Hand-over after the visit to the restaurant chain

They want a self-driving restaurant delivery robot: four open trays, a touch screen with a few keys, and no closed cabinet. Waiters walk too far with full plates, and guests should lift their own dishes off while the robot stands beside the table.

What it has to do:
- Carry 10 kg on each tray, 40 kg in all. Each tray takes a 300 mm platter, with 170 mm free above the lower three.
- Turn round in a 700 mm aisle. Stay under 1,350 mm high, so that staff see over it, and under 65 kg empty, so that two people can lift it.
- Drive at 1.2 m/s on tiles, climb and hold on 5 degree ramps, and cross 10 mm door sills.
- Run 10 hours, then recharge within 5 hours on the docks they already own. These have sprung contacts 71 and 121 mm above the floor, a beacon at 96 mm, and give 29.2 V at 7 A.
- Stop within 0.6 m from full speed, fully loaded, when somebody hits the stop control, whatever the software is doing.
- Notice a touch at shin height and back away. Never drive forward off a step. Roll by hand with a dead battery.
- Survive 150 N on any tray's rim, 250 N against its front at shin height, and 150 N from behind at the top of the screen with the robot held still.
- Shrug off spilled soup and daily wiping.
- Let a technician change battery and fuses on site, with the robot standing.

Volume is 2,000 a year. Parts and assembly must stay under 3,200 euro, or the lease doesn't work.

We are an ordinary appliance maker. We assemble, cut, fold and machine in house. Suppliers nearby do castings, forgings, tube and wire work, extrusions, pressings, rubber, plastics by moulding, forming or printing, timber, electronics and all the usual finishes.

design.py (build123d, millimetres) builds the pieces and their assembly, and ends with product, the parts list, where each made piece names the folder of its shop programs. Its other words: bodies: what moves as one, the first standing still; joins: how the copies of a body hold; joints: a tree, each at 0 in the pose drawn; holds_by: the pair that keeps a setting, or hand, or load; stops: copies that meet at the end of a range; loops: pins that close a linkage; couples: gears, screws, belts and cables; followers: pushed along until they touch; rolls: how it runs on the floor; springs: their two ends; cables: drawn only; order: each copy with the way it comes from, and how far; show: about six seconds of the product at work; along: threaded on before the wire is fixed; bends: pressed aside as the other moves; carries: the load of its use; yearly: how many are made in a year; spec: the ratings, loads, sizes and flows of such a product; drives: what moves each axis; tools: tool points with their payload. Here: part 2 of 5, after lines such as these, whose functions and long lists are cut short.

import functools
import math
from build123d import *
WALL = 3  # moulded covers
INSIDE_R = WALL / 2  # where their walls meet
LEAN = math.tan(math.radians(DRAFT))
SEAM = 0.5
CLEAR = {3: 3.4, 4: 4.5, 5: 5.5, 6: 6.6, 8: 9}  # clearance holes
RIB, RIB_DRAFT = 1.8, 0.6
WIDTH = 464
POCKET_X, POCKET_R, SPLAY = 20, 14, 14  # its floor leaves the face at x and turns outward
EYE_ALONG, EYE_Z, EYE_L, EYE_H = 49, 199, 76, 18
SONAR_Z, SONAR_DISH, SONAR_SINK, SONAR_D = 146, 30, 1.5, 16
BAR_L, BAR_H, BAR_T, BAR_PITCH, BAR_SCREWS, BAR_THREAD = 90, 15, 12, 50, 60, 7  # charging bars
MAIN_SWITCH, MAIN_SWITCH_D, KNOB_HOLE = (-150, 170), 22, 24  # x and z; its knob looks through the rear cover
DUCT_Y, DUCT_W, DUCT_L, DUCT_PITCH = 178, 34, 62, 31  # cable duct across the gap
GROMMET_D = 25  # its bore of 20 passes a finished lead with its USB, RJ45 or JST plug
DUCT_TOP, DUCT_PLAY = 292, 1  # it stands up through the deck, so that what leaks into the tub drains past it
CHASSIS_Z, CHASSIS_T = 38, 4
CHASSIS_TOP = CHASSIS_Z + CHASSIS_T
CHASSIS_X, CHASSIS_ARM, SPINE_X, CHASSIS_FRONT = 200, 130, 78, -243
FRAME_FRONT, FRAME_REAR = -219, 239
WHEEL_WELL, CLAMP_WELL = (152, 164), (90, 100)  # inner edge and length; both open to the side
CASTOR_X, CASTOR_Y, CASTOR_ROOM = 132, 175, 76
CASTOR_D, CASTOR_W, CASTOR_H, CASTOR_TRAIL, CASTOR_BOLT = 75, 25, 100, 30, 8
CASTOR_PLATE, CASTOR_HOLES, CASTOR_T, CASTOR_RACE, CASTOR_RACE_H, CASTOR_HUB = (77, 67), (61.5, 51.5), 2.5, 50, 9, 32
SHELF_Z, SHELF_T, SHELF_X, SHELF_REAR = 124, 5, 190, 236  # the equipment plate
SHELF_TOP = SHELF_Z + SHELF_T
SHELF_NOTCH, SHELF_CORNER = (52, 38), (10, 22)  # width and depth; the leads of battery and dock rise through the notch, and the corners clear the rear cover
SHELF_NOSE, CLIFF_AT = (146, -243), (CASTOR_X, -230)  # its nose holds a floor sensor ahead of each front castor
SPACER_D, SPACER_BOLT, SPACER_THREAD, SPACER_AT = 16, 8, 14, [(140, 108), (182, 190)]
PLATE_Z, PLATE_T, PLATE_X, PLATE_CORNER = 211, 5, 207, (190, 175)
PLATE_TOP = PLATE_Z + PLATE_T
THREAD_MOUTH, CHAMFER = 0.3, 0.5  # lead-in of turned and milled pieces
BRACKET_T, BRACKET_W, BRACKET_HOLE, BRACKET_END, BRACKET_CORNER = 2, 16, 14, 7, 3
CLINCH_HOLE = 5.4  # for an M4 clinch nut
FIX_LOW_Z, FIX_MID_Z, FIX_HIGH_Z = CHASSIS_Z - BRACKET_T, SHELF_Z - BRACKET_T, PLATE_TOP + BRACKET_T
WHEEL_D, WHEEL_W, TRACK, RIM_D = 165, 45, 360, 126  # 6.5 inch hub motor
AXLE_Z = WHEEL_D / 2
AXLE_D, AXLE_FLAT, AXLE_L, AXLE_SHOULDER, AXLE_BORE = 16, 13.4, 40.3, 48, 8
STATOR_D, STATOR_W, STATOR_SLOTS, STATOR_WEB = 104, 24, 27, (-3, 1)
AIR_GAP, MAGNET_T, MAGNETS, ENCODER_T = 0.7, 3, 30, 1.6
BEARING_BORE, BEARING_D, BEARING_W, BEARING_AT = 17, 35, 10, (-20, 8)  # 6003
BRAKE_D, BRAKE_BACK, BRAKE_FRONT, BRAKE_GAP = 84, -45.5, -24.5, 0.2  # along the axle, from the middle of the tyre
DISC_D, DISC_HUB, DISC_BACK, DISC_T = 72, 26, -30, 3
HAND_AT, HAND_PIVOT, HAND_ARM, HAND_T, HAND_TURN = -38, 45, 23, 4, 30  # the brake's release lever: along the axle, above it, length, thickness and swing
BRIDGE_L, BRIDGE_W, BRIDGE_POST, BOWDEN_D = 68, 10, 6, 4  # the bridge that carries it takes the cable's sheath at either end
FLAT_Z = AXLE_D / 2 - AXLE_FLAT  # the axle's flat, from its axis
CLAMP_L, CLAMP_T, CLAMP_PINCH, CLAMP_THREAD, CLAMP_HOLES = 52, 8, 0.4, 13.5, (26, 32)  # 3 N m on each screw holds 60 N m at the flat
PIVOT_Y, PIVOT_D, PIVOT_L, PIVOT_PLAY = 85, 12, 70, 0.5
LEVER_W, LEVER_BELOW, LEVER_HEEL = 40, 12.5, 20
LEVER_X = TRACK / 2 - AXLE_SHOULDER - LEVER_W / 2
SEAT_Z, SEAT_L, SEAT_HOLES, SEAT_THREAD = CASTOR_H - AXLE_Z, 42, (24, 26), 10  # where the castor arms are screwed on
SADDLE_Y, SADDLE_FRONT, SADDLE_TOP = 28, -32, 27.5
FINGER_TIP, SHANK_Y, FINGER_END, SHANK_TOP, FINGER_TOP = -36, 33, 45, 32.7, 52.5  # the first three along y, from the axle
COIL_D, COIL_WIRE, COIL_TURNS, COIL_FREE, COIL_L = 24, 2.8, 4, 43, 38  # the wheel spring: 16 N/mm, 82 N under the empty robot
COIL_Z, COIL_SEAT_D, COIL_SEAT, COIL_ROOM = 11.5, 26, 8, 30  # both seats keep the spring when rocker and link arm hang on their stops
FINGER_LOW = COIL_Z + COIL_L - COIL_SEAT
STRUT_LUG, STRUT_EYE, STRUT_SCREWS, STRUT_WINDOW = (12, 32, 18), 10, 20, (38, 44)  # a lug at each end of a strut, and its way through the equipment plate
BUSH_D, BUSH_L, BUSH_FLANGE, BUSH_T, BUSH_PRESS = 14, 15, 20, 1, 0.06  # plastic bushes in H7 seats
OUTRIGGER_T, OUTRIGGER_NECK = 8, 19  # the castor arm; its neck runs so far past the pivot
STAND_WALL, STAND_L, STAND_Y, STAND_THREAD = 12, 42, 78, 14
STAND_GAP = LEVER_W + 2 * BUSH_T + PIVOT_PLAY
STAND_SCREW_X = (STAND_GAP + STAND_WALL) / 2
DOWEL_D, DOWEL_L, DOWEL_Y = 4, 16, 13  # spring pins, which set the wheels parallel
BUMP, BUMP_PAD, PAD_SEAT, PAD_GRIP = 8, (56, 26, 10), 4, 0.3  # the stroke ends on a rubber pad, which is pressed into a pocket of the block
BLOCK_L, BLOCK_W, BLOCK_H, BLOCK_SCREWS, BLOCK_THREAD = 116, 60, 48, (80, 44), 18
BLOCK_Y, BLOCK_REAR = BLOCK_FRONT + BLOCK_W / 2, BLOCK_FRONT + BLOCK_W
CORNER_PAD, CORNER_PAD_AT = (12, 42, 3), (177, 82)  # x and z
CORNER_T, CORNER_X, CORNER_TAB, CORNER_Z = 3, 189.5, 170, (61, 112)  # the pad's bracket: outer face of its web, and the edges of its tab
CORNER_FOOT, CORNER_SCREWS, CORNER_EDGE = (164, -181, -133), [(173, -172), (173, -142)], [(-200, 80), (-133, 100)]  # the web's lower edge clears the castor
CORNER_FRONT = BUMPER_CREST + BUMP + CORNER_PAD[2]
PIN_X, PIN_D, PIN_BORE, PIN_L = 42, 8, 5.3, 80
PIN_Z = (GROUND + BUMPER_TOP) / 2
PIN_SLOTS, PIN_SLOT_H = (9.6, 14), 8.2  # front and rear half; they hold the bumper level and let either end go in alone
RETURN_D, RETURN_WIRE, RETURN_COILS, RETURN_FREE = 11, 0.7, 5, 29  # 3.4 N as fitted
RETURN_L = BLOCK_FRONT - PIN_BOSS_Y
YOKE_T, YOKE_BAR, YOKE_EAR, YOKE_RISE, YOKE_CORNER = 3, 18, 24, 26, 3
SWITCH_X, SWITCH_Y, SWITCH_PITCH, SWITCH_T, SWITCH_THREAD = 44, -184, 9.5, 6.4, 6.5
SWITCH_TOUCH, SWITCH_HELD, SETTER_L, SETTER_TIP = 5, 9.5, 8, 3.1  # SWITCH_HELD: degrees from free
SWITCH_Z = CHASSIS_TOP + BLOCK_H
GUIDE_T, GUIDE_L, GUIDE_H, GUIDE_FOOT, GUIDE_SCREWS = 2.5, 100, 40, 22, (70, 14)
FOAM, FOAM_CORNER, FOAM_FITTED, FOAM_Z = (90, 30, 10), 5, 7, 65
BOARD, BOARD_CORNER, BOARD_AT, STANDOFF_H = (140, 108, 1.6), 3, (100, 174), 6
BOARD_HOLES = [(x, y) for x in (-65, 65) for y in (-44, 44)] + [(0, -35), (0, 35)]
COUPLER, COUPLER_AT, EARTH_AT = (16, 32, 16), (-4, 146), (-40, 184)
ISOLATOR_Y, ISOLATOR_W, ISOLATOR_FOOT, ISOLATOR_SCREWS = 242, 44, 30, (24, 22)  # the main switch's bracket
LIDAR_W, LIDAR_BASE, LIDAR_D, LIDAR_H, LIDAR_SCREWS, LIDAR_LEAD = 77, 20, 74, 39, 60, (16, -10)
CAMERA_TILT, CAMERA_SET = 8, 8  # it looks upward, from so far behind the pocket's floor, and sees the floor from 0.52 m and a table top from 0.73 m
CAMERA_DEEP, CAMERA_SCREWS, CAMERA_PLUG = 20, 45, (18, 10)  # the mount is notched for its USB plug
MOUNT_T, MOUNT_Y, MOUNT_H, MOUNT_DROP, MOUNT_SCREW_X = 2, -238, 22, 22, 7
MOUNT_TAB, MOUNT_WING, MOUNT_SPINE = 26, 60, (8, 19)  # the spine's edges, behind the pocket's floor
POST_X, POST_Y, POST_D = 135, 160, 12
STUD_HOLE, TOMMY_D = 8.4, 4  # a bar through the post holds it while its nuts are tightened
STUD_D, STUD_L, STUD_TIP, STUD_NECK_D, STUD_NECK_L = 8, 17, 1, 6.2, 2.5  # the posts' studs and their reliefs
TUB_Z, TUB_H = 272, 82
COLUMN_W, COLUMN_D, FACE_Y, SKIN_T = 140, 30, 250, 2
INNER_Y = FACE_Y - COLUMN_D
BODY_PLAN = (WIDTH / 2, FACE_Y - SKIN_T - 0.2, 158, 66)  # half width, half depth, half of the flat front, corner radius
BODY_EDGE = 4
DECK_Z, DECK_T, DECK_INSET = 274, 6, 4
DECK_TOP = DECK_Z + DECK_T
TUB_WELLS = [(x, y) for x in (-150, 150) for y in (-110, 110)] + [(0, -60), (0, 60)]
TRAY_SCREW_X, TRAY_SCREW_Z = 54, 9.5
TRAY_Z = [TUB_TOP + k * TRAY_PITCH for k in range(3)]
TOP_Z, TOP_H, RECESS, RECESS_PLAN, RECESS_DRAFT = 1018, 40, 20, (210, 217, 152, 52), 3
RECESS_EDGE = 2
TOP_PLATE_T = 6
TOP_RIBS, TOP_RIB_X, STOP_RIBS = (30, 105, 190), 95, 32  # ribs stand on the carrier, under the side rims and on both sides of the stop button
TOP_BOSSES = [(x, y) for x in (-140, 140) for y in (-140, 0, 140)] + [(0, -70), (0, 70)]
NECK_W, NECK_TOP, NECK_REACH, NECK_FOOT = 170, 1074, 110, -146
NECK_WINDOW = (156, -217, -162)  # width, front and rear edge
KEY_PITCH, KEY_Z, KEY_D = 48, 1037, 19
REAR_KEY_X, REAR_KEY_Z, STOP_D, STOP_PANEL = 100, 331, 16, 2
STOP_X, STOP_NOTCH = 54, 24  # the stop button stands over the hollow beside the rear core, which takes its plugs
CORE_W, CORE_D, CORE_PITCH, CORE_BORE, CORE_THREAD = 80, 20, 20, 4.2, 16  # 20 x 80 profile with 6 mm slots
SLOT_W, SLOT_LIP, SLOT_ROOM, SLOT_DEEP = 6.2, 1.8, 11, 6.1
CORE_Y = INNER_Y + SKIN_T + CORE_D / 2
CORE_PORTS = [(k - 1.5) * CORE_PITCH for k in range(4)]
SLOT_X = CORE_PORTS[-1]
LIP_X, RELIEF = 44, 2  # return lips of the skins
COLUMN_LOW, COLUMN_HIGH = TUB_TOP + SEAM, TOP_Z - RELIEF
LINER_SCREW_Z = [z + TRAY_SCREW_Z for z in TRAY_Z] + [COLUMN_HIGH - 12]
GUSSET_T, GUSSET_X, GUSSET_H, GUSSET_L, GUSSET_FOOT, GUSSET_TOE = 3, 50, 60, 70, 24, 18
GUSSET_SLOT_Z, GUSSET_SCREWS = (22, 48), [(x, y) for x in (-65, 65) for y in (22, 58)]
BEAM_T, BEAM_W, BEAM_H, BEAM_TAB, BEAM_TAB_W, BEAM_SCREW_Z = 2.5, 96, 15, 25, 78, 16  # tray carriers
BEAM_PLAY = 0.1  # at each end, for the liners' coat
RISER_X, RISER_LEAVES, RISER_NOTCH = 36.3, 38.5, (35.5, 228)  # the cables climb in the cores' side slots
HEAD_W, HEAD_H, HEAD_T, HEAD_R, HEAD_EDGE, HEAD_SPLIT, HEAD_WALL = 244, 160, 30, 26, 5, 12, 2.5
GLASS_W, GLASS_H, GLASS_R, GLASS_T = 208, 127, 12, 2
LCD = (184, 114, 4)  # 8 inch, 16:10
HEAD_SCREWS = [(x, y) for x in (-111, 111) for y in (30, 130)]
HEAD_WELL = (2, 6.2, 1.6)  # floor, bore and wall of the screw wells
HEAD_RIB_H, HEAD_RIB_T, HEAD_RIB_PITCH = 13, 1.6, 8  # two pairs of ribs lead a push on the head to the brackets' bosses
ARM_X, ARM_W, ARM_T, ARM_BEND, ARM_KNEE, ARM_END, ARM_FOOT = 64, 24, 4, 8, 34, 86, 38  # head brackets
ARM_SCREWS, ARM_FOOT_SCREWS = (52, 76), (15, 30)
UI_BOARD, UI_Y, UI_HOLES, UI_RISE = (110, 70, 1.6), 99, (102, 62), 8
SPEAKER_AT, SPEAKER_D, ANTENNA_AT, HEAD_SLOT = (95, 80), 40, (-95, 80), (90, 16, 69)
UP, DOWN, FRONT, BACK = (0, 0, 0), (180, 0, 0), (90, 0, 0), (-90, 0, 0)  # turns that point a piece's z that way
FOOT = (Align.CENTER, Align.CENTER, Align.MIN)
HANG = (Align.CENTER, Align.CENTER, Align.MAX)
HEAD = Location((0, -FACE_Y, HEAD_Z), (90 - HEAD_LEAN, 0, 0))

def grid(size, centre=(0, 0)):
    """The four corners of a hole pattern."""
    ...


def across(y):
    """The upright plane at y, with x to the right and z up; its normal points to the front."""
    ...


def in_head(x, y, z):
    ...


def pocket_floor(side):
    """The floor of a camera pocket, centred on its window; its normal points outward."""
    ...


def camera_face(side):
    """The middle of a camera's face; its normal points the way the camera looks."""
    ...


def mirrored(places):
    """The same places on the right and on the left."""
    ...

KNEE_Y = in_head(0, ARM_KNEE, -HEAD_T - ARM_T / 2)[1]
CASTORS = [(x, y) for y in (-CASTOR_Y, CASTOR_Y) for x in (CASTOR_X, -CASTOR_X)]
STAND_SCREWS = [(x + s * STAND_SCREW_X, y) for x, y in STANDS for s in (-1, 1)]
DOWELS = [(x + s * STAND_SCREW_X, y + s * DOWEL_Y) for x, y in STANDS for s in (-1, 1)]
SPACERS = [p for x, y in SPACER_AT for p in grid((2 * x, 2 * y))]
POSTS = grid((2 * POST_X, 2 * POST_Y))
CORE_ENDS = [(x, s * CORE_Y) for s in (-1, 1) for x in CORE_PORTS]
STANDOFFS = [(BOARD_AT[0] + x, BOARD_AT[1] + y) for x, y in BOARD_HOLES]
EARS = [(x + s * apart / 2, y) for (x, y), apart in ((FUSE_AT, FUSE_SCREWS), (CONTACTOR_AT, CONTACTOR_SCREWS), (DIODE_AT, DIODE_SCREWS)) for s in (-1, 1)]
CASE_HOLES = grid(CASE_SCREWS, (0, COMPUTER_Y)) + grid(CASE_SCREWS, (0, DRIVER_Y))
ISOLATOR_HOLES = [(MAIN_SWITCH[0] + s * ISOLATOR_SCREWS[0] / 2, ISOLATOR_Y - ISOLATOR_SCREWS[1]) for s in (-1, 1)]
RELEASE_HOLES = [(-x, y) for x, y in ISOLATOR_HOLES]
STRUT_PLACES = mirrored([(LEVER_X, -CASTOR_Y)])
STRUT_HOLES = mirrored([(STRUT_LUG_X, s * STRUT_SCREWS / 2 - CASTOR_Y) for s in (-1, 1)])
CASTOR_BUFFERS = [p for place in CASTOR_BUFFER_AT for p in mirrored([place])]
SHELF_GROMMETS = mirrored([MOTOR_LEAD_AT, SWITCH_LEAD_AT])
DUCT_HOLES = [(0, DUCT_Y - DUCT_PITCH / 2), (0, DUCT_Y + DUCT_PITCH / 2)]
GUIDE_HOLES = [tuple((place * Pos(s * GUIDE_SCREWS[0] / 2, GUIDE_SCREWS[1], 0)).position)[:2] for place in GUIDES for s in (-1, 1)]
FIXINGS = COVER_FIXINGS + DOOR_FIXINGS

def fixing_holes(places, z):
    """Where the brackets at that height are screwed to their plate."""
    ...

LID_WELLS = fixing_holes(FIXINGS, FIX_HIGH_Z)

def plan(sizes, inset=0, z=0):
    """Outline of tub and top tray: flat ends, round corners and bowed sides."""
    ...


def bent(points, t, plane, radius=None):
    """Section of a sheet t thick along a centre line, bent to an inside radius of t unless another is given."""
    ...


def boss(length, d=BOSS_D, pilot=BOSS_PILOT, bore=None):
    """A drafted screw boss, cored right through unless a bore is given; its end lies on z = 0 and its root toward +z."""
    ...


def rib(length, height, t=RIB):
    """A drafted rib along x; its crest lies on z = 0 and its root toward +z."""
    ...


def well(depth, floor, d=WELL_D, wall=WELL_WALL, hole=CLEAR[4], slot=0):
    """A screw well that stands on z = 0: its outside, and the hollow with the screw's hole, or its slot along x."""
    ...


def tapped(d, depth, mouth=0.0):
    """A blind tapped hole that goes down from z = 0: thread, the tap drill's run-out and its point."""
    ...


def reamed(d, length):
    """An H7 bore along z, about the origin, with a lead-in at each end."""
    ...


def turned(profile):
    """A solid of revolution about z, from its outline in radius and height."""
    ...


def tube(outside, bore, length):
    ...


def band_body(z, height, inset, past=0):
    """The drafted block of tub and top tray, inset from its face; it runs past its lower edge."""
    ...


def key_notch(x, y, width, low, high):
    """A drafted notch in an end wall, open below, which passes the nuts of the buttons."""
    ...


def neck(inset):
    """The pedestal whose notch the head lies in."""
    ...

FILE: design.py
@functools.cache
def top_body(inset, past=0):
    floor, slope = TOP_Z + TOP_H - RECESS - inset, math.tan(math.radians(RECESS_DRAFT))
    with BuildPart() as recess:
        loft([plan(RECESS_PLAN, (RECESS + inset) * slope - inset, floor), plan(RECESS_PLAN, -slope - inset, TOP_Z + TOP_H + 1)], ruled=True)
        fillet(recess.edges().group_by(Axis.Z)[0], WALL + inset)
    with BuildPart() as body:
        add(band_body(TOP_Z, TOP_H, inset, past))
        add(recess.part, mode=Mode.SUBTRACT)
        fillet(body.faces().sort_by(Axis.Z)[-1].inner_wires()[0].edges(), INSIDE_R if inset else RECESS_EDGE)
        add(neck(inset))
        if not inset:  # the neck's root, behind the band's front edge
            with BuildPart() as root:
                add(body.part)
                split(bisect_by=across(2 * BODY_EDGE - FACE_Y), keep=Keep.BOTTOM)
                fillet(root.edges().filter_by_position(Axis.Z, floor - 0.1, floor + 0.1).filter_by(lambda edge: abs(edge.center().X) < NECK_W / 2 and edge.center().Y < 0), INSIDE_R)
    return body.part


def top_notch(past=1):
    return key_notch(0, 7 - FACE_Y, 2 * KEY_PITCH + 28, TOP_Z - past, KEY_Z + 14)


def neck_window():
    width, front, rear = NECK_WINDOW
    with BuildPart() as window:
        with BuildSketch(Plane.XY.offset(TOP_Z + TOP_H - 2)):
            with Locations((0, (front + rear) / 2)):
                Rectangle(width, rear - front)
        extrude(amount=100, taper=RIB_DRAFT)
    return window.part


def make_top_tray():
    foot, height = TOP_Z + TOP_PLATE_T, TOP_H - TOP_PLATE_T
    with BuildPart() as ribs:
        with Locations(*[(x, y, foot) for at in TOP_RIBS for x, y in grid((TOP_RIB_X + WIDTH / 2, 2 * at))]):
            add(rib(WIDTH / 2 - TOP_RIB_X, height))
        with Locations(*[Location((STOP_X + s * STOP_RIBS / 2, INNER_Y, foot), (0, 0, 90)) for s in (-1, 1)]):
            add(rib(2 * COLUMN_D, height))
        add(top_body(WALL - 1, 1), mode=Mode.INTERSECT)
    with BuildPart() as tray:
        add(top_body(0))
        add(top_body(WALL, 1), mode=Mode.SUBTRACT)
        add(ribs.part)
        with Locations(*[(x, y, foot) for x, y in TOP_BOSSES]):
            add(boss(height - RECESS - 1, 8.5, 3.4, height - RECESS - WALL + SEAM))
        add([top_notch(), neck_window()], mode=Mode.SUBTRACT)
        with Locations((STOP_X, CORE_Y, TOP_Z + TOP_H)):  # for the stop button
            Hole(STOP_D / 2 + 0.1, 2 * WALL)
    return tray.part


# ================================================================ uprights
def skin(tab, holes):
    """One flat face over tub, upright and top band; along the upright it folds back into a channel."""
    half, flat, c = COLUMN_W / 2, BODY_PLAN[2], SKIN_T / 2
    waist, back = half - 2 * SKIN_T, COLUMN_D - SKIN_T - c
    with BuildPart() as sheet:
        with BuildSketch(Plane.XZ) as face:
            right = [(flat, TUB_Z), (flat, COLUMN_LOW - RELIEF), (waist - 1, COLUMN_LOW - RELIEF), (waist - 1, TOP_Z), (flat, TOP_Z), (flat, TOP_Z + TOP_H - 1)]
            if tab:
                right += [(NECK_W / 2, TOP_Z + TOP_H - 1), (NECK_W / 2, tab)]
            Polygon(*right, *[(-x, z) for x, z in right[::-1]], align=None)
            fillet(face.vertices().filter_by(lambda v: abs(v.X) > half), SKIN_T)
            with Locations(*holes):
                Circle(KEY_D / 2 + 0.1, mode=Mode.SUBTRACT)
        extrude(amount=SKIN_T, dir=(0, 1, 0))
        section = bent([(-LIP_X, back), (c - half, back), (c - half, c), (half - c, c), (half - c, back), (LIP_X, back)], SKIN_T, Plane.XY.offset(COLUMN_LOW))
        extrude(section, amount=COLUMN_HIGH - COLUMN_LOW, dir=(0, 0, 1))
        with BuildSketch(across(COLUMN_D)):  # for M4 clinch nuts
            with Locations(*[(s * TRAY_SCREW_X, z) for s in (-1, 1) for z in LINER_SCREW_Z]):
                Circle(CLINCH_HOLE / 2)
        extrude(amount=COLUMN_D / 2, mode=Mode.SUBTRACT)
    return sheet.part


def make_front_skin():
    return skin(NECK_TOP, [(k * KEY_PITCH, KEY_Z) for k in (-1, 0, 1)])


def make_rear_skin():
    return skin(0, [(s * REAR_KEY_X, REAR_KEY_Z) for s in (-1, 1)])


def make_liner():
    with BuildPart() as liner:
        with BuildSketch(Plane.XZ):
            with Locations((0, COLUMN_LOW)):
                RectangleRounded(COLUMN_W - SKIN_T, TOP_Z - SEAM - COLUMN_LOW, 1, align=(Align.CENTER, Align.MIN))
            with Locations(*[(s * TRAY_SCREW_X, z) for s in (-1, 1) for z in LINER_SCREW_Z]):
                Circle(CLEAR[4] / 2, mode=Mode.SUBTRACT)
            with Locations(*[(s * SLOT_X, z - BEAM_SCREW_Z) for s in (-1, 1) for z in TRAY_Z[1:]]):
                Circle(CLEAR[5] / 2, mode=Mode.SUBTRACT)
        extrude(amount=SKIN_T)
    return liner.part


# ================================================================ head: x across, y up the screen, z out of it
def head_outline(inset, z):
    with BuildSketch(Plane.XY.offset(z)) as outline:
        with Locations((0, HEAD_H / 2)):
            RectangleRounded(HEAD_W - 2 * inset, HEAD_H - 2 * inset, HEAD_R - inset)
    return outline.sketch


@functools.cache
def head_body(face, inset, past=0):
    """The half of the head between the split line and its face at z = face."""
    way = math.copysign(1, face + HEAD_SPLIT)
    with BuildPart() as body:
        loft([head_outline(inset - past * LEAN, -HEAD_SPLIT - way * past), head_outline(inset + (abs(face + HEAD_SPLIT) - inset) * LEAN, face - way * inset)], ruled=True)
        fillet(body.edges().group_by(Axis.Z)[-1 if way > 0 else 0], HEAD_EDGE - inset)
        if not face:  # the recess that the glass lies in
            with BuildSketch(Plane.XY.offset(-GLASS_T - inset)):
                with Locations((0, HEAD_H / 2)):
                    RectangleRounded(GLASS_W + 0.6 + 2 * inset, GLASS_H + 0.6 + 2 * inset, GLASS_R + 0.3 + inset)
            extrude(amount=HEAD_SPLIT, mode=Mode.SUBTRACT)
    return body.part


def make_bezel():
    with BuildPart() as bezel:
        add(head_body(0, 0))
        add(head_body(0, HEAD_WALL, 1), mode=Mode.SUBTRACT)
        with Locations(*[(x, y, -HEAD_SPLIT) for x, y in HEAD_SCREWS]):
            add(boss(HEAD_SPLIT - 1, 6, 2.3, 8.5))
        with BuildSketch():
            with Locations((0, HEAD_H / 2)):
                RectangleRounded(LCD[0] + 2, LCD[1] + 2, 2)
        extrude(amount=-HEAD_SPLIT, mode=Mode.SUBTRACT)
    return bezel.part


def make_head_back():
    floor = HEAD_WALL - HEAD_T
    outside, hollow = well(HEAD_T - HEAD_SPLIT, *HEAD_WELL, CLEAR[3])
    with BuildPart() as ribs:
        with Locations(*[Location((s * x, HEAD_H / 2, floor + HEAD_RIB_H - SEAM), (180, 0, 90)) for s in (-1, 1) for x in (ARM_X, ARM_X + HEAD_RIB_PITCH)]):
            add(rib(HEAD_H, HEAD_RIB_H, HEAD_RIB_T))
        with Locations(*[Location((s * (ARM_X + HEAD_RIB_PITCH / 2), y, floor + HEAD_RIB_H - SEAM), DOWN) for s in (-1, 1) for y in ARM_SCREWS]):  # they tie the outer ribs to the bosses
            add(rib(HEAD_RIB_PITCH, HEAD_RIB_H, HEAD_RIB_T))
        add(head_body(-HEAD_T, HEAD_WALL - 1), mode=Mode.INTERSECT)
    with BuildPart() as back:
        add(head_body(-HEAD_T, 0))
        add(head_body(-HEAD_T, HEAD_WALL, 1), mode=Mode.SUBTRACT)
        add(ribs.part)
        with Locations(*[Location((x, y, -HEAD_SPLIT), DOWN) for x, y in HEAD_SCREWS]):
            add(outside)
            add(hollow, mode=Mode.SUBTRACT)
        with Locations(*[Location((x, y, floor + UI_RISE), DOWN) for x, y in grid(UI_HOLES, (0, UI_Y))]):
            add(boss(UI_RISE + 1, 6, 2.3, UI_RISE + SEAM))
        for place in [(s * ARM_X, y) for s in (-1, 1) for y in ARM_SCREWS]:
            with Locations(Location((*place, floor + HEAD_RIB_H), DOWN)):
                add(boss(HEAD_RIB_H + 1, 8.5, 3.4, 1))
                Cone(1.8, 1.64, HEAD_RIB_H + HEAD_WALL, align=FOOT, mode=Mode.SUBTRACT)
        with BuildSketch(Plane.XY.offset(floor)):
            with Locations((0, HEAD_SLOT[2])):
                SlotOverall(*HEAD_SLOT[:2])
            with Locations(SPEAKER_AT):
                with GridLocations(0, 5, 1, 5):
                    SlotOverall(24, 2.5)
        extrude(amount=-HEAD_WALL, mode=Mode.SUBTRACT)
    return back.part


# ================================================================ frame of the base
def wheel_wells():
    """Room for wheels, brakes and links; a key reaches the axle clamp from below, and the wheel comes out sideways."""
    with BuildSketch() as wells:
        for edge, length in (WHEEL_WELL, CLAMP_WELL):
            with Locations((-CHASSIS_X, 0), (CHASSIS_X, 0)):
                RectangleRounded(2 * (CHASSIS_X - edge), length, 6)
    return wells.sketch


def make_chassis_plate():
    with BuildPart() as plate:
        with BuildSketch() as outline:
            Rectangle(2 * CHASSIS_X, 2 * CHASSIS_ARM)
            with Locations((0, (CHASSIS_FRONT + FRAME_REAR) / 2)):
                Rectangle(2 * SPINE_X, FRAME_REAR - CHASSIS_FRONT)
            with Locations(*CASTORS):
                Circle(CASTOR_ROOM, mode=Mode.SUBTRACT)
            fillet(outline.vertices().filter_by(lambda v: abs(v.Y) > CHASSIS_ARM - 1), CHASSIS_T / 2)
            add(wheel_wells(), mode=Mode.SUBTRACT)
        extrude(amount=CHASSIS_T)
        for places, d in ((STAND_SCREWS + grid(BLOCK_SCREWS, (0, BLOCK_Y)), CLEAR[6]), (DOWELS, DOWEL_D), (fixing_holes(FIXINGS, FIX_LOW_Z) + GUIDE_HOLES, 4)):  # the last are M4
            with Locations(*places):
                Hole(d / 2)
    return plate.part


def make_equipment_plate():
    """It roofs the battery, ties the pivot stands together and carries the electrics."""
    taps = CASE_HOLES + ISOLATOR_HOLES + [EARTH_AT] + fixing_holes(FIXINGS, FIX_MID_Z) + fixing_holes(FIXINGS, SHELF_Z)
    with BuildPart() as plate:
        with BuildSketch() as outline:
            right = [SHELF_NOSE, (SHELF_NOSE[0], FRAME_FRONT), (SHELF_X, FRAME_FRONT), (SHELF_X, SHELF_REAR - SHELF_CORNER[1] - SHELF_CORNER[0]),
                     (SHELF_X - SHELF_CORNER[0], SHELF_REAR - SHELF_CORNER[1]), (SHELF_X - SHELF_CORNER[0], SHELF_REAR)]
            Polygon(*right, *[(-x, y) for x, y in right[::-1]], align=None)
            fillet(outline.vertices(), 6)
            add(wheel_wells(), mode=Mode.SUBTRACT)
            with Locations((0, SHELF_REAR)):
                RectangleRounded(SHELF_NOTCH[0], 2 * SHELF_NOTCH[1], 6, mode=Mode.SUBTRACT)
            with Locations(*STRUT_PLACES):
                RectangleRounded(*STRUT_WINDOW, 6, mode=Mode.SUBTRACT)
        extrude(amount=SHELF_T)
        for places, d in ((STAND_SCREWS, CLEAR[6]), (SPACERS, CLEAR[SPACER_BOLT]), (SHELF_GROMMETS, GROMMET_D), (mirrored([CLIFF_AT]), SONAR_D + 0.4), (mirrored(CORNER_SCREWS), CLEAR[5]),
                          (CASTOR_BUFFERS, 5), (taps, 4), (STANDOFFS + EARS, 3)):  # the last are M5, M4 and M3
            with Locations(*places):
                Hole(d / 2)
    return plate.part


def make_spacer():
    length = PLATE_Z - SHELF_TOP
    with BuildPart() as spacer:
        Cylinder(SPACER_D / 2, length, align=FOOT)
        chamfer(spacer.edges().filter_by(GeomType.CIRCLE), CHAMFER)
        with Locations(Location((0, 0, length)), Location((0, 0, 0), DOWN)):
            add(tapped(SPACER_BOLT, SPACER_THREAD, THREAD_MOUTH), mode=Mode.SUBTRACT)
        with Locations(Location((0, 0, length / 2), (0, 90, 0))):  # a bar holds it while its screws are tightened
            Cylinder(TOMMY_D / 2, SPACER_D + 2, mode=Mode.SUBTRACT)
    return spacer.part


def make_top_plate():
    corner_y, end_x = PLATE_CORNER
    with BuildPart() as plate:
        with BuildSketch() as outline:
            right = [(end_x, FRAME_FRONT), (PLATE_X, -corner_y), (PLATE_X, corner_y), (end_x, FRAME_REAR)]
            Polygon(*right, *[(-x, y) for x, y in right[::-1]], align=None)
            fillet(outline.vertices(), 10)
        extrude(amount=PLATE_T)
        for places, d in ((SPACERS, CLEAR[SPACER_BOLT]), (POSTS, STUD_HOLE), (DUCT_HOLES + [LIDAR_LEAD], GROMMET_D), (grid((LIDAR_SCREWS,) * 2), CLEAR[3]),
                          (STRUT_HOLES, 5), (LID_WELLS + RELEASE_HOLES, 4)):  # the last are M5 and M4
            with Locations(*places):
                Hole(d / 2)
    return plate.part


def angle(t, width, foot, height, corner):
    """A folded angle: its outer corner lies on the x axis, its foot runs toward +y."""
    with BuildPart() as sheet:
        extrude(bent([(foot, t / 2), (t / 2, t / 2), (t / 2, height)], t, Plane.YZ), amount=width / 2, both=True)
        fillet(sheet.edges().filter_by(Axis.Z).group_by(Axis.Y)[-1] + sheet.edges().filter_by(Axis.Y).group_by(Axis.Z)[-1], corner)
    return sheet.part


def small_bracket(upright_hole):
    t, leg = BRACKET_T, BRACKET_HOLE + BRACKET_END
    with BuildPart() as bracket:
        add(angle(t, BRACKET_W, leg, leg, BRACKET_CORNER))
        with Locations((0, BRACKET_HOLE, t)):
            Hole(CLEAR[4] / 2, t)
        with Locations(Location((0, 0, BRACKET_HOLE), FRONT)):
            Hole(upright_hole / 2, t)
    return bracket.part


def make_cover_bracket():
    return small_bracket(CLEAR[4])


def make_door_bracket():
    return small_bracket(CLINCH_HOLE)


def make_switch_bracket():
    """One stands under the main switch; another hangs from the top plate and holds the hand release."""
    height = MAIN_SWITCH[1] - SHELF_TOP
    with BuildPart() as bracket:
        add(angle(WALL, ISOLATOR_W, ISOLATOR_FOOT, height + ISOLATOR_W / 2, 6))
        with Locations(Location((0, 0, height), FRONT)):
            Hole(MAIN_SWITCH_D / 2 + 0.2, WALL)
        with Locations(*[(s * ISOLATOR_SCREWS[0] / 2, ISOLATOR_SCREWS[1], WALL) for s in (-1, 1)]):
            Hole(CLEAR[4] / 2, WALL)
    return bracket.part


def make_camera_mount():
    """A flat spine under the cameras, with a tab for the fascia's bosses and two wings that lean back."""
    t, (near, far), lean = MOUNT_T, MOUNT_SPINE, math.radians(CAMERA_TILT)
    level, behind = EYE_Z - MOUNT_DROP, CAMERA_DEEP + t / 2

    def on_wing(height):
        """Depth behind the pocket's floor and height of a point in the middle of a wing's sheet."""
        return CAMERA_SET + behind / math.cos(lean) + height * math.tan(lean), height

    def in_plan(along, depth):
        return tuple((pocket_floor(1) * Pos(along, 0, -depth)).position)[:2]

    inner = MOUNT_TAB / 2 / math.cos(math.radians(SPLAY)) - POCKET_X - EYE_ALONG
    right = [in_plan(inner + near, near), in_plan(MOUNT_WING / 2, near), in_plan(MOUNT_WING / 2, far), in_plan(inner + near, far)]
    with BuildPart() as mount:
        with BuildSketch(Plane.XY.offset(level)):
            Polygon(*right, *[(-x, y) for x, y in right[::-1]], align=None)
        extrude(amount=t / 2, both=True)
        extrude(bent([(right[0][1], level), (MOUNT_Y + t / 2, level), (MOUNT_Y + t / 2, EYE_Z + MOUNT_H / 2)], t, Plane.YZ), amount=MOUNT_TAB / 2, both=True)
        with Locations(*[Location((s * MOUNT_SCREW_X, MOUNT_Y, EYE_Z), FRONT) for s in (-1, 1)]):
            Hole(CLEAR[4] / 2, t + 1)
        for side in (-1, 1):
            section = Plane(pocket_floor(side) * Rot(0, 90, 0))
            extrude(bent([(near, -MOUNT_DROP), on_wing(-MOUNT_DROP), on_wing(MOUNT_H / 2 - behind * math.sin(lean))], t, section), amount=MOUNT_WING / 2, both=True)
            with Locations(camera_face(side) * Pos(0, 0, -CAMERA_DEEP)):
                with Locations((0, -CAMERA_PLUG[1] / 2)):
                    Box(CAMERA_PLUG[0], MOUNT_H, 3 * t, align=(Align.CENTER, Align.MIN, Align.CENTER), mode=Mode.SUBTRACT)
                with GridLocations(CAMERA_SCREWS, 0, 2, 1):
                    Hole(CLEAR[3] / 2, t + 1)
    return mount.part


def make_battery_guide():
    with BuildPart() as guide:
        add(angle(GUIDE_T, GUIDE_L, GUIDE_FOOT, GUIDE_H, 6))
        with Locations(*[(s * GUIDE_SCREWS[0] / 2, GUIDE_SCREWS[1], GUIDE_T) for s in (-1, 1)]):
            Hole(CLEAR[4] / 2, GUIDE_T)
    return guide.part


def soft_pad(sizes):
    with BuildPart() as pad:
        with BuildSketch():
            RectangleRounded(*sizes[:2], FOAM_CORNER)
        extrude(amount=sizes[2])
    return pad.part


def make_battery_pad():
    return soft_pad(FOAM)


def make_control_board():
    with BuildPart() as board:
        with BuildSketch():
            RectangleRounded(*BOARD[:2], BOARD_CORNER)
        extrude(amount=BOARD[2])
        with Locations(*BOARD_HOLES):
            Hole(3.2 / 2)
    return board.part

def make_charging_bar():
    with BuildPart() as bar:
        Box(BAR_L, BAR_H, BAR_T, align=FOOT)
        with Locations(*[Location((k * BAR_SCREWS / 2, 0, 0), DOWN) for k in (-1, 0, 1)]):  # the middle one clamps the terminal, metal on metal
            add(tapped(4, BAR_THREAD), mode=Mode.SUBTRACT)
    return bar.part


# ================================================================ suspension and bumper
def lever_holes(lever_y):
    """What both levers have at their pivot: the bushes' seat, and the threads for the castor arm."""
    with BuildPart() as holes:
        with Locations(Location((0, lever_y, 0), (0, 90, 0))):
            add(reamed(BUSH_D, LEVER_W))
        with Locations(*[(x, y, SEAT_Z) for x, y in grid(SEAT_HOLES, (0, lever_y))]):
            add(tapped(6, SEAT_THREAD))
    return holes.part


def make_wheel_carrier():
    """The rocker. Its origin is on the wheel's axis. The axle lies in a groove from below, so the load presses it home."""
    saddle, heel = FLAT_Z + CLAMP_PINCH, -PIVOT_Y - LEVER_HEEL
    with BuildPart() as carrier:
        with BuildSketch(Plane.YZ):
            Polygon((heel, -LEVER_BELOW), (-SADDLE_Y, -LEVER_BELOW), (-SADDLE_Y, saddle), (SADDLE_Y, saddle), (SADDLE_Y, SADDLE_TOP),
                    (SADDLE_FRONT, SADDLE_TOP), (SADDLE_FRONT, SEAT_Z), (heel, SEAT_Z), align=None)
            with Locations((0, -AXLE_D / 2)):
                SlotCenterToCenter(AXLE_D, AXLE_D, rotation=90, mode=Mode.SUBTRACT)
        extrude(amount=LEVER_W / 2, both=True)
        with Locations((0, 0, COIL_Z)):  # the spring's seat, and room for it to lean
            Cylinder(COIL_SEAT_D / 2, COIL_L, align=FOOT, mode=Mode.SUBTRACT)
        with Locations((0, 0, COIL_Z + COIL_SEAT)):
            Cylinder(COIL_ROOM / 2, COIL_L, align=FOOT, mode=Mode.SUBTRACT)
        add(lever_holes(-PIVOT_Y), mode=Mode.SUBTRACT)
        with Locations(*[Location((x, y, saddle), DOWN) for x, y in grid(CLAMP_HOLES)]):
            add(tapped(6, CLAMP_THREAD), mode=Mode.SUBTRACT)
    return carrier.part


def make_link_arm():
    """The rear lever. Its origin is on the wheel's axis too."""
    heel = PIVOT_Y + LEVER_HEEL
    with BuildPart() as arm:
        with BuildSketch(Plane.YZ):
            Polygon((SHANK_Y, -LEVER_BELOW), (heel, -LEVER_BELOW), (heel, SEAT_Z), (heel - SEAT_L, SEAT_Z), (heel - SEAT_L, SHANK_TOP), (FINGER_END, SHANK_TOP),
                    (FINGER_END, FINGER_TOP), (FINGER_TIP, FINGER_TOP), (FINGER_TIP, FINGER_LOW), (SHANK_Y, FINGER_LOW), align=None)
        extrude(amount=LEVER_W / 2, both=True)
        with Locations((0, 0, FINGER_LOW)):  # the spring's seat
            Cylinder(COIL_SEAT_D / 2, COIL_SEAT, align=FOOT, mode=Mode.SUBTRACT)
        add(lever_holes(PIVOT_Y), mode=Mode.SUBTRACT)
    return arm.part


def make_wheel_spring():
    return tube(COIL_D, COIL_D - 2 * COIL_WIRE, COIL_L)


def make_strut_lug():
    """It takes the shoulder screw that a strut's eye turns on."""
    with BuildPart() as lug:
        Box(*STRUT_LUG, align=FOOT)
        with GridLocations(0, STRUT_SCREWS, 1, 2):
            Hole(CLEAR[5] / 2)
        with Locations(Location((0, 0, STRUT_EYE), (0, 90, 0))):
            Hole(6 / 2)  # M6
    return lug.part


def make_castor_arm():
    """Its origin lies over the pivot, in the middle of its thickness; turned over, it serves the other side."""
    neck, centre = LEVER_W / 2, (CASTOR_X - LEVER_X, CASTOR_Y - PIVOT_Y)
    (_, near), _, _, (outer, far) = grid(CASTOR_PLATE, centre)
    with BuildPart() as arm:
        with BuildSketch() as outline:
            Polygon((-neck, -LEVER_HEEL), (neck, -LEVER_HEEL), (neck, OUTRIGGER_NECK), (outer, near), (outer, far), (-neck, far), align=None)
            fillet(outline.vertices(), OUTRIGGER_T / 2)
        extrude(amount=OUTRIGGER_T / 2, both=True)
        for places, d in ((grid(SEAT_HOLES), CLEAR[6]), (grid(CASTOR_HOLES, centre), CASTOR_BOLT), ([(x - LEVER_X, -y - PIVOT_Y) for x, y in STRUT_HOLES[:2]], 5)):  # the last are M8 and M5
            with Locations(*[(x, y, OUTRIGGER_T / 2) for x, y in places]):
                Hole(d / 2)
    return arm.part


def make_pivot_stand():
    """A length of channel between chassis and equipment plate, reamed in line; its pivot lies toward +y."""
    height, pivot = SHELF_Z - CHASSIS_TOP, (PIVOT_Y - STAND_Y, AXLE_Z - CHASSIS_TOP)
    with BuildPart() as stand:
        Box(STAND_GAP + 2 * STAND_WALL, STAND_L, height, align=FOOT)
        with Locations((0, 0, STAND_WALL)):
            Box(STAND_GAP, STAND_L, height, align=FOOT, mode=Mode.SUBTRACT)
        with Locations(Location((0, *pivot), (0, 90, 0))):
            add(reamed(PIVOT_D, STAND_GAP + 2 * STAND_WALL), mode=Mode.SUBTRACT)
        with Locations(*[place for s in (-1, 1) for place in (Location((s * STAND_SCREW_X, 0, height)), Location((s * STAND_SCREW_X, 0, 0), DOWN))]):
            add(tapped(6, STAND_THREAD), mode=Mode.SUBTRACT)
        with Locations(*[Location((s * STAND_SCREW_X, s * DOWEL_Y, 0), DOWN) for s in (-1, 1)]):
            Hole(DOWEL_D / 2, DOWEL_L)
        with Locations(Location((STAND_SCREW_X, STAND_L / 2, pivot[1]), BACK)):
            Hole(6 / 2, STAND_L / 2 - pivot[0])  # M6, for the set screw
    return stand.part


def make_axle_clamp():
    with BuildPart() as clamp:
        with BuildSketch():
            RectangleRounded(LEVER_W, CLAMP_L, 4)
        extrude(amount=CLAMP_T)
        with Locations(*grid(CLAMP_HOLES)):
            Hole(CLEAR[6] / 2)
    return clamp.part


def switch_holes():
    return mirrored([(SWITCH_X + k * SWITCH_PITCH / 2, SWITCH_Y) for k in (-1, 1)])


def make_bumper_block():
    with BuildPart() as block:
        Box(BLOCK_L, BLOCK_W, BLOCK_H, align=FOOT)
        for way, length in zip((1, -1), PIN_SLOTS):
            with BuildSketch(Plane.XZ):
                with Locations(*[(s * PIN_X, PIN_Z - CHASSIS_TOP) for s in (-1, 1)]):
                    SlotOverall(length, PIN_SLOT_H)
            extrude(amount=way * BLOCK_W / 2, mode=Mode.SUBTRACT)
        with BuildSketch(across(-BLOCK_W / 2)):
            with Locations((0, PIN_Z - CHASSIS_TOP)):
                RectangleRounded(BUMP_PAD[0] - 2 * PAD_GRIP, BUMP_PAD[1] - 2 * PAD_GRIP, FOAM_CORNER - PAD_GRIP)
        extrude(amount=-PAD_SEAT, mode=Mode.SUBTRACT)
        with Locations(*[Location((x, y, 0), DOWN) for x, y in grid(BLOCK_SCREWS)]):
            add(tapped(6, BLOCK_THREAD), mode=Mode.SUBTRACT)
        with Locations(*[(x, y - BLOCK_Y, BLOCK_H) for x, y in switch_holes()]):
            add(tapped(2, SWITCH_THREAD), mode=Mode.SUBTRACT)
    return block.part


def make_bumper_yoke():
    """It joins the pins behind the block and carries the screws that hold the switches down; its origin lies between the pins."""
    with BuildPart() as yoke:
        with BuildSketch() as outline:
            Rectangle(BLOCK_L, YOKE_BAR)
            with GridLocations(BLOCK_L - YOKE_EAR, 0, 2, 1):
                Rectangle(YOKE_EAR, YOKE_RISE, align=(Align.CENTER, Align.MIN))
            fillet(outline.vertices(), YOKE_CORNER)
        extrude(amount=YOKE_T)
        for places, d in (([(PIN_X, 0)], CLEAR[5]), ([(SWITCH_X + SWITCH_TOUCH, SWITCH_Z + SWITCH_T / 2 - PIN_Z)], 4)):  # the last are M4
            with Locations(*mirrored(places)):
                Hole(d / 2)
    return yoke.part


def make_bumper_pad():
    return soft_pad(BUMP_PAD)


def make_corner_pad():
    return soft_pad(CORNER_PAD)


def make_corner_stop_right():
    """A web that hangs from the equipment plate, outside the castor, with a tab behind the bumper's end."""
    t, (inner, near, far), (low, high) = CORNER_T, CORNER_FOOT, CORNER_Z
    web, front, top = CORNER_X - t / 2, CORNER_FRONT + 2 * t, SHELF_Z - 2 * t
    with BuildPart() as stop:
        with BuildSketch(Plane.YZ.offset(web)):
            Polygon((front, low), (front + 2 * t, low), *CORNER_EDGE, (far, top), (near, top), (near, top - t), (near - t, high), (front, high), align=None)
        extrude(amount=t / 2, both=True)
        extrude(bent([(web, front + t), (web, CORNER_FRONT + t / 2), (CORNER_TAB, CORNER_FRONT + t / 2)], t, Plane.XY.offset(low)), amount=high - low, dir=(0, 0, 1))
        extrude(bent([(web, top - t), (web, SHELF_Z - t / 2), (inner, SHELF_Z - t / 2)], t, across(near)), amount=far - near, dir=(0, 1, 0))
        with Locations(*[(x, y, SHELF_Z) for x, y in CORNER_SCREWS]):
            Hole(5 / 2, t)  # M5
    return stop.part


def make_corner_stop_left():
    with BuildPart() as stop:
        add(mirror(make_corner_stop_right(), Plane.YZ, mode=Mode.PRIVATE))
    return stop.part


def make_bumper_spring():
    return tube(RETURN_D, RETURN_D - 2 * RETURN_WIRE, RETURN_L)


# ================================================================ frame of the upper body
def gap_post_outline():
    """Radius and height from the lower shoulder to the lower tip: a relief, then the M8 stud."""
    post, stud, relief = POST_D / 2, STUD_D / 2, STUD_NECK_D / 2
    return [(post, THREAD_MOUTH), (post - THREAD_MOUTH, 0), (relief, 0), (relief, -STUD_NECK_L), (stud, -STUD_NECK_L), (stud, STUD_TIP - STUD_L), (stud - STUD_TIP, -STUD_L), (0, -STUD_L)]


def make_gap_post():
    length, end = DECK_Z - PLATE_TOP, gap_post_outline()
    with BuildPart() as post:
        add(turned(end[::-1] + [(r, length - z) for r, z in end]))
        with Locations(Location((0, 0, length / 2), (0, 90, 0))):
            Hole(TOMMY_D / 2)
    return post.part


def deck_taps():
    return [(4, p) for p in TUB_WELLS] + [(5, (s * x, s * (y - INNER_Y - SKIN_T))) for s in (1, -1) for x, y in GUSSET_SCREWS]


def make_deck():
    with BuildPart() as deck:
        extrude(plan(BODY_PLAN, DECK_INSET), amount=DECK_T, dir=(0, 0, 1))
        with BuildSketch():
            with Locations((0, DUCT_Y)):
                SlotOverall(DUCT_L + DUCT_PLAY, DUCT_W + DUCT_PLAY, rotation=90)
        extrude(amount=DECK_T, mode=Mode.SUBTRACT)
        for places, d in ((POSTS, STUD_HOLE), (CORE_ENDS, CLEAR[5])):
            with Locations(*places):
                Hole(d / 2)
        for d, place in deck_taps():
            with Locations(place):
                Hole(d / 2)
    return deck.part


def core_section():
    """The 20 x 80 profile: ten slots, three voids and four screw ports."""
    half = CORE_D / 2
    slot = [(SLOT_W / 2, half + 1), (SLOT_W / 2, half - SLOT_LIP), (SLOT_ROOM / 2, half - SLOT_LIP), (SLOT_ROOM / 2, half - 3.4), (2.8, half - SLOT_DEEP)]
    void = [(2.7, SLOT_LIP - half), (2.7, -6.2), (6.1, -2.8), (6.1, 2.8), (2.7, 6.2), (2.7, half - SLOT_LIP)]
    with BuildSketch() as section:
        RectangleRounded(CORE_W, CORE_D, 1.5)
        with Locations(*[Location((x, 0), turn) for x in CORE_PORTS for turn in (0, 180)], Location((SLOT_X, 0), -90), Location((-SLOT_X, 0), 90)):
            Polygon(*slot[::-1], *[(-x, y) for x, y in slot], align=None, mode=Mode.SUBTRACT)
        with GridLocations(CORE_PITCH, 0, 3, 1):
            Polygon(*void, *[(-x, y) for x, y in void[::-1]], align=None, mode=Mode.SUBTRACT)
        with Locations(*[(x, 0) for x in CORE_PORTS]):
            Circle(CORE_BORE / 2, mode=Mode.SUBTRACT)
    return section.sketch


def make_core():
    length = TOP_Z - DECK_TOP
    with BuildPart() as core:
        extrude(core_section(), amount=length)
        with Locations(*[(x, 0, z) for x in CORE_PORTS for z in (0, length)]):
            Hole(5 / 2, CORE_THREAD)  # M5
    return core.part


def make_gusset():
    """A web against the core, two sloping wings and two feet on the deck."""
    t, wing, start = GUSSET_T, GUSSET_X - GUSSET_T / 2, 3 * GUSSET_T + 1
    with BuildPart() as gusset:
        extrude(bent([(-wing, GUSSET_L), (-wing, t / 2), (wing, t / 2), (wing, GUSSET_L)], t, Plane.XY.offset(3 * t)), amount=GUSSET_H - 3 * t, dir=(0, 0, 1))
        with BuildSketch(Plane.YZ):
            Polygon((start, GUSSET_H), (GUSSET_L, GUSSET_TOE), (GUSSET_L, GUSSET_H), align=None)
        extrude(amount=GUSSET_X, both=True, mode=Mode.SUBTRACT)
        for s in (-1, 1):
            extrude(bent([(s * wing, 4 * t), (s * wing, t / 2), (s * (GUSSET_X + GUSSET_FOOT), t / 2)], t, across(start)), amount=GUSSET_L - start, dir=(0, 1, 0))
        with Locations(*[Location((s * SLOT_X, 0, z), FRONT) for s in (-1, 1) for z in GUSSET_SLOT_Z], *[Location((x, y, t)) for x, y in GUSSET_SCREWS]):
            Hole(CLEAR[5] / 2, t)
    return gusset.part


def make_tray_carrier():
    """A shallow channel under a tray, with a tab down at each end; its top lies on z = 0."""
    t, side, end = BEAM_T, (BEAM_W - BEAM_T) / 2, INNER_Y - BEAM_PLAY - BEAM_T / 2
    with BuildPart() as beam:
        extrude(bent([(-side, -BEAM_H), (-side, -t / 2), (side, -t / 2), (side, -BEAM_H)], t, Plane.XZ), amount=INNER_Y - 4 * t, both=True)
        extrude(bent([(-end, -BEAM_TAB), (-end, -t / 2), (end, -t / 2), (end, -BEAM_TAB)], t, Plane.YZ), amount=BEAM_TAB_W / 2, both=True)
        with BuildSketch(Plane.XZ):
            with Locations((-SLOT_X, -BEAM_SCREW_Z), (SLOT_X, -BEAM_SCREW_Z)):
                Circle(CLEAR[5] / 2)
        extrude(amount=INNER_Y, both=True, mode=Mode.SUBTRACT)
    return beam.part


def arm_foot_holes():
    return [(s * ARM_X, KNEE_Y + y) for s in (-1, 1) for y in ARM_FOOT_SCREWS]


def make_top_carrier():
    with BuildPart() as plate:
        extrude(plan(BODY_PLAN, DECK_INSET), amount=TOP_PLATE_T, dir=(0, 0, 1))
        with BuildSketch():  # notches for the head's cables and the stop button's plugs
            with Locations(*mirrored([(RISER_NOTCH[0] + 5, -RISER_NOTCH[1] - 12)])):
                RectangleRounded(10, 24, 2)
            with Locations((STOP_X, CORE_Y + CORE_D / 2)):
                RectangleRounded(STOP_NOTCH, 2 * CORE_D, 3)
        extrude(amount=TOP_PLATE_T, mode=Mode.SUBTRACT)
        for places, d in ((CORE_ENDS, CLEAR[5]), (TOP_BOSSES + arm_foot_holes(), CLEAR[4])):
            with Locations(*places):
                Hole(d / 2)
    return plate.part


def make_head_bracket():
    back, foot = -HEAD_T - ARM_T / 2, TOP_Z + TOP_PLATE_T + ARM_T / 2
    with BuildPart() as arm:
        extrude(bent([in_head(0, ARM_END, back)[1:], in_head(0, ARM_KNEE, back)[1:], (KNEE_Y, foot), (KNEE_Y + ARM_FOOT, foot)], ARM_T, Plane.YZ, ARM_BEND), amount=ARM_W / 2, both=True)
        with Locations(*[HEAD * Pos(0, y, -HEAD_T) for y in ARM_SCREWS]):
            Hole(CLEAR[4] / 2, ARM_T + 1)
        with Locations(*[(0, KNEE_Y + y, foot) for y in ARM_FOOT_SCREWS]):
            Hole(4 / 2, ARM_T)  # M4
    return arm.part


# ================================================================ bought: hub motor, z outward along its axle
def make_motor_stator():
    """The fixed part: hollow axle with its flat, web, and the slotted core."""
    inner = -AXLE_SHOULDER
    with BuildPart() as stator:
        add(turned([(0, inner - AXLE_L), (AXLE_D / 2 - 0.5, inner - AXLE_L), (AXLE_D / 2, inner - AXLE_L + 0.5), (AXLE_D / 2, inner), (BEARING_BORE / 2, inner),
                    (BEARING_BORE / 2, BEARING_AT[0] + BEARING_W), (11, BEARING_AT[0] + BEARING_W), (11, STATOR_WEB[0]), (32, STATOR_WEB[0]), (32, -STATOR_W / 2), (STATOR_D / 2, -STATOR_W / 2),
                    (STATOR_D / 2, STATOR_W / 2), (32, STATOR_W / 2), (32, STATOR_WEB[1]), (11, STATOR_WEB[1]), (11, BEARING_AT[1]), (BEARING_BORE / 2, BEARING_AT[1]),
                    (BEARING_BORE / 2, BEARING_AT[1] + BEARING_W), (0, BEARING_AT[1] + BEARING_W)]))
        with BuildSketch():
            with PolarLocations(STATOR_D / 2, STATOR_SLOTS):
                Rectangle(26, 4)
        extrude(amount=STATOR_W / 2, both=True, mode=Mode.SUBTRACT)
        with Locations((-FLAT_Z, 0, inner)):
            Box(AXLE_D, AXLE_D, AXLE_L, align=(Align.MIN, Align.CENTER, Align.MAX), mode=Mode.SUBTRACT)
        Cylinder(AXLE_BORE / 2, AXLE_L - inner, align=HANG, mode=Mode.SUBTRACT)
    return stator.part


def make_motor_winding():
    """The end turns of the coils, on one face of the core."""
    with BuildPart() as turns:
        add(tube(STATOR_D - 4, STATOR_D - 28, 4))
        fillet(turns.edges().group_by(Axis.Z)[-1], 3)
    return turns.part


def make_motor_bearing():  # rings, balls and seals as one piece that turns with the hub
    return tube(BEARING_D, BEARING_BORE + 0.1, BEARING_W)


def make_motor_rotor():
    """The hub with the magnets' yoke and the outer bearing's seat."""
    w, rim, seat, yoke = WHEEL_W / 2, RIM_D / 2, BEARING_D / 2, STATOR_D / 2 + AIR_GAP + MAGNET_T
    return turned([(yoke + 2, 3 - w), (rim, 3 - w), (rim, w - 2), (rim - 5, w - 2), (rim - 7, w), (0, w), (0, w - 3), (seat - 3, w - 3), (seat - 3, BEARING_AT[1] + BEARING_W),
                   (seat, BEARING_AT[1] + BEARING_W), (seat, BEARING_AT[1]), (seat + 4, BEARING_AT[1]), (seat + 4, w - 3), (yoke, w - 5), (yoke, -STATOR_W / 2), (yoke + 2, -STATOR_W / 2)])


def make_motor_magnets():
    bore = STATOR_D + 2 * AIR_GAP
    with BuildPart() as ring:
        Cylinder(bore / 2 + MAGNET_T, STATOR_W)
        Hole(bore / 2)
        with PolarLocations(bore / 2, MAGNETS):  # the gaps between the poles
            Box(1.6 * MAGNET_T, 1.5, STATOR_W, mode=Mode.SUBTRACT)
    return ring.part


def make_motor_encoder():
    """The board on the stator's web, with the encoder's chip and three Hall sensors."""
    with BuildPart() as board:
        add(tube(60, 26, ENCODER_T))
        with Locations((0, 0, ENCODER_T)):
            with PolarLocations(27, 3, angular_range=120):
                Box(3, 4, 1.5, align=FOOT)
            with Locations((-20, 0)):
                Box(4, 5, 1, align=FOOT)
    return board.part


def make_motor_code_ring():
    return tube(BEARING_D + 8, BEARING_D, 3.6)


def make_motor_cover():
    w, rim, seat = WHEEL_W / 2, RIM_D / 2, BEARING_D / 2
    return turned([(BEARING_BORE / 2 + 0.3, -w), (rim, -w), (rim, 3 - w), (seat + 4, 3 - w), (seat + 4, BEARING_AT[0] + BEARING_W), (seat, BEARING_AT[0] + BEARING_W),
                   (seat, BEARING_AT[0]), (seat - 3, BEARING_AT[0]), (seat - 3, 2 - w), (BEARING_BORE / 2 + 0.3, 2 - w)])


def make_motor_brake():
    """Coil, springs, armature and counter plate as one piece on the axle; drawn lifted."""
    r, bore, chamber = BRAKE_D / 2, BEARING_BORE / 2, DISC_D / 2 + 1
    back, front = DISC_BACK - BRAKE_GAP, DISC_BACK + DISC_T + BRAKE_GAP
    cable, deck = HAND_PIVOT + HAND_ARM, HAND_PIVOT + 5
    with BuildPart() as brake:
        add(turned([(bore, BRAKE_BACK), (r, BRAKE_BACK), (r, BRAKE_FRONT), (DISC_HUB / 2 + 1, BRAKE_FRONT), (DISC_HUB / 2 + 1, front), (chamber, front), (chamber, back), (bore, back)]))
        with Locations((-r / 2, 0, HAND_AT)):  # the bridge
            Box(cable + BRIDGE_POST - r / 2, BRIDGE_L, BRIDGE_W, align=(Align.MAX, Align.CENTER, Align.CENTER))
        with Locations((-deck, 0, HAND_AT)):
            Box(cable, BRIDGE_L - 2 * BRIDGE_POST, BRIDGE_W, align=(Align.MAX, Align.CENTER, Align.CENTER), mode=Mode.SUBTRACT)
        with Locations((-HAND_PIVOT, 0, HAND_AT)):  # slot and bore for the lever
            Box(12, 24, HAND_T + 2 * BRAKE_GAP, mode=Mode.SUBTRACT)
            Cylinder(HAND_T / 2 + 0.03, BRIDGE_W, mode=Mode.SUBTRACT)
        with Locations(Location((-cable, 0, HAND_AT), FRONT)):
            Hole(BOWDEN_D / 2 + 0.1)
    return brake.part


def make_brake_lever():
    """Its cam lifts the armature, and the brake's springs turn it back. Its origin lies on its pivot."""
    with BuildPart() as lever:
        with BuildSketch():
            SlotCenterPoint((-HAND_ARM / 2, 0), (0, 0), BRIDGE_W)
        extrude(amount=HAND_T / 2, both=True)
        Cylinder(HAND_T / 2, BRIDGE_W)
    return lever.part


def make_motor_brake_disc():
    """The lined disc, on a boss of the hub's cover."""
    bore, hub, face = BEARING_BORE / 2 + 0.3, DISC_HUB / 2, DISC_BACK + DISC_T
    return turned([(bore, DISC_BACK), (DISC_D / 2, DISC_BACK), (DISC_D / 2, face), (hub, face), (hub, -WHEEL_W / 2), (bore, -WHEEL_W / 2)])


def make_tyre():
    with BuildPart() as tyre:
        with BuildSketch(Plane.XZ) as section:
            with Locations((RIM_D / 2, 0)):
                Rectangle((WHEEL_D - RIM_D) / 2, WHEEL_W, align=(Align.MIN, Align.CENTER))
            fillet(section.vertices().group_by(Axis.X)[-1], 10)
            with Locations((WHEEL_D / 2, -7), (WHEEL_D / 2, 7)):
                Rectangle(4, 2.5, mode=Mode.SUBTRACT)
        revolve(axis=Axis.Z)
    return tyre.part


# ================================================================ bought: castor, hanging from z = 0 and trailing toward -x
CASTOR_AXLE = Location((-CASTOR_TRAIL, 0, CASTOR_D / 2 - CASTOR_H), FRONT)


def make_castor_plate():
    floor = 2 * CASTOR_T + CASTOR_RACE_H
    with BuildPart() as plate:
        Box(*CASTOR_PLATE, CASTOR_T, align=HANG)
        fillet(plate.edges().filter_by(Axis.Z), 2.5 * CASTOR_T)
        with GridLocations(*CASTOR_HOLES, 2, 2):
            Hole(8.2 / 2)
        with Locations(Location((0, 0, -CASTOR_T), DOWN)):  # upper ball race
            Cone(0.36 * CASTOR_RACE, 0.46 * CASTOR_RACE, 0.45 * CASTOR_RACE_H, align=FOOT)
        Cylinder(CASTOR_BOLT / 2 + 1, floor + 0.2, align=HANG)  # king pin, riveted under the fork
        with Locations(Location((0, 0, -floor - 0.2), DOWN)):
            Cone(0.8 * CASTOR_BOLT + 1, 0.6 * CASTOR_BOLT, 0.3 * CASTOR_BOLT, align=FOOT)
        Cylinder(0.8 * CASTOR_BOLT, CASTOR_T, mode=Mode.SUBTRACT)
    return plate.part


def make_castor_fork():
    top, outside = -CASTOR_T - CASTOR_RACE_H, CASTOR_HUB + 2 * CASTOR_T
    with BuildPart() as fork:
        with BuildSketch(Plane.YZ):  # bent sheet: a crown and two legs
            with Locations((0, top - CASTOR_H)):
                RectangleRounded(outside, 2 * CASTOR_H, 2.5 * CASTOR_T)
                RectangleRounded(CASTOR_HUB, 2 * CASTOR_H - 2 * CASTOR_T, 1.5 * CASTOR_T, mode=Mode.SUBTRACT)
        extrude(amount=2 * CASTOR_D, both=True)
        with BuildSketch(Plane.XZ):
            with Locations((-CASTOR_TRAIL, CASTOR_AXLE.position.Z)):
                Circle(1.3 * CASTOR_BOLT)
            with Locations((0, top - CASTOR_RACE_H / 2)):
                Rectangle(CASTOR_RACE, CASTOR_RACE_H)
            make_hull()
        extrude(amount=CASTOR_D, both=True, mode=Mode.INTERSECT)
        with Locations((0, 0, top)):  # lower ball race
            Cone(CASTOR_RACE / 2, 0.46 * CASTOR_RACE, 0.5 * CASTOR_RACE_H, align=FOOT)
            Cylinder(CASTOR_BOLT / 2 + 1.1, 3 * CASTOR_RACE_H, mode=Mode.SUBTRACT)
        with Locations(CASTOR_AXLE):  # axle bolt, head and nut
            Cylinder(CASTOR_BOLT / 2, outside + 1.6 * CASTOR_BOLT)
        for side in (-1, 1):
            with BuildSketch(Plane(CASTOR_AXLE).offset(side * outside / 2)):
                RegularPolygon(0.8 * CASTOR_BOLT, 6, major_radius=False)
            extrude(amount=side * 0.65 * CASTOR_BOLT)
    return fork.part


def make_castor_wheel():
    with BuildPart() as wheel:
        with Locations(CASTOR_AXLE):
            Cylinder(CASTOR_D / 2, CASTOR_W)
        fillet(wheel.edges().filter_by(GeomType.CIRCLE), 0.16 * CASTOR_W)
        with Locations(*[CASTOR_AXLE * Pos(0, 0, side * CASTOR_W / 2) for side in (-1, 1)]):
            Cylinder(0.38 * CASTOR_D, 0.06 * CASTOR_W, mode=Mode.SUBTRACT)
            Cylinder(0.33 * CASTOR_D, 0.6 * CASTOR_W, mode=Mode.SUBTRACT)
        with Locations(CASTOR_AXLE):
            Cylinder(0.9 * CASTOR_BOLT + 2, CASTOR_HUB - 0.4)
            Cylinder(CASTOR_BOLT / 2 + 0.1, 2 * CASTOR_HUB, mode=Mode.SUBTRACT)
    return wheel.part
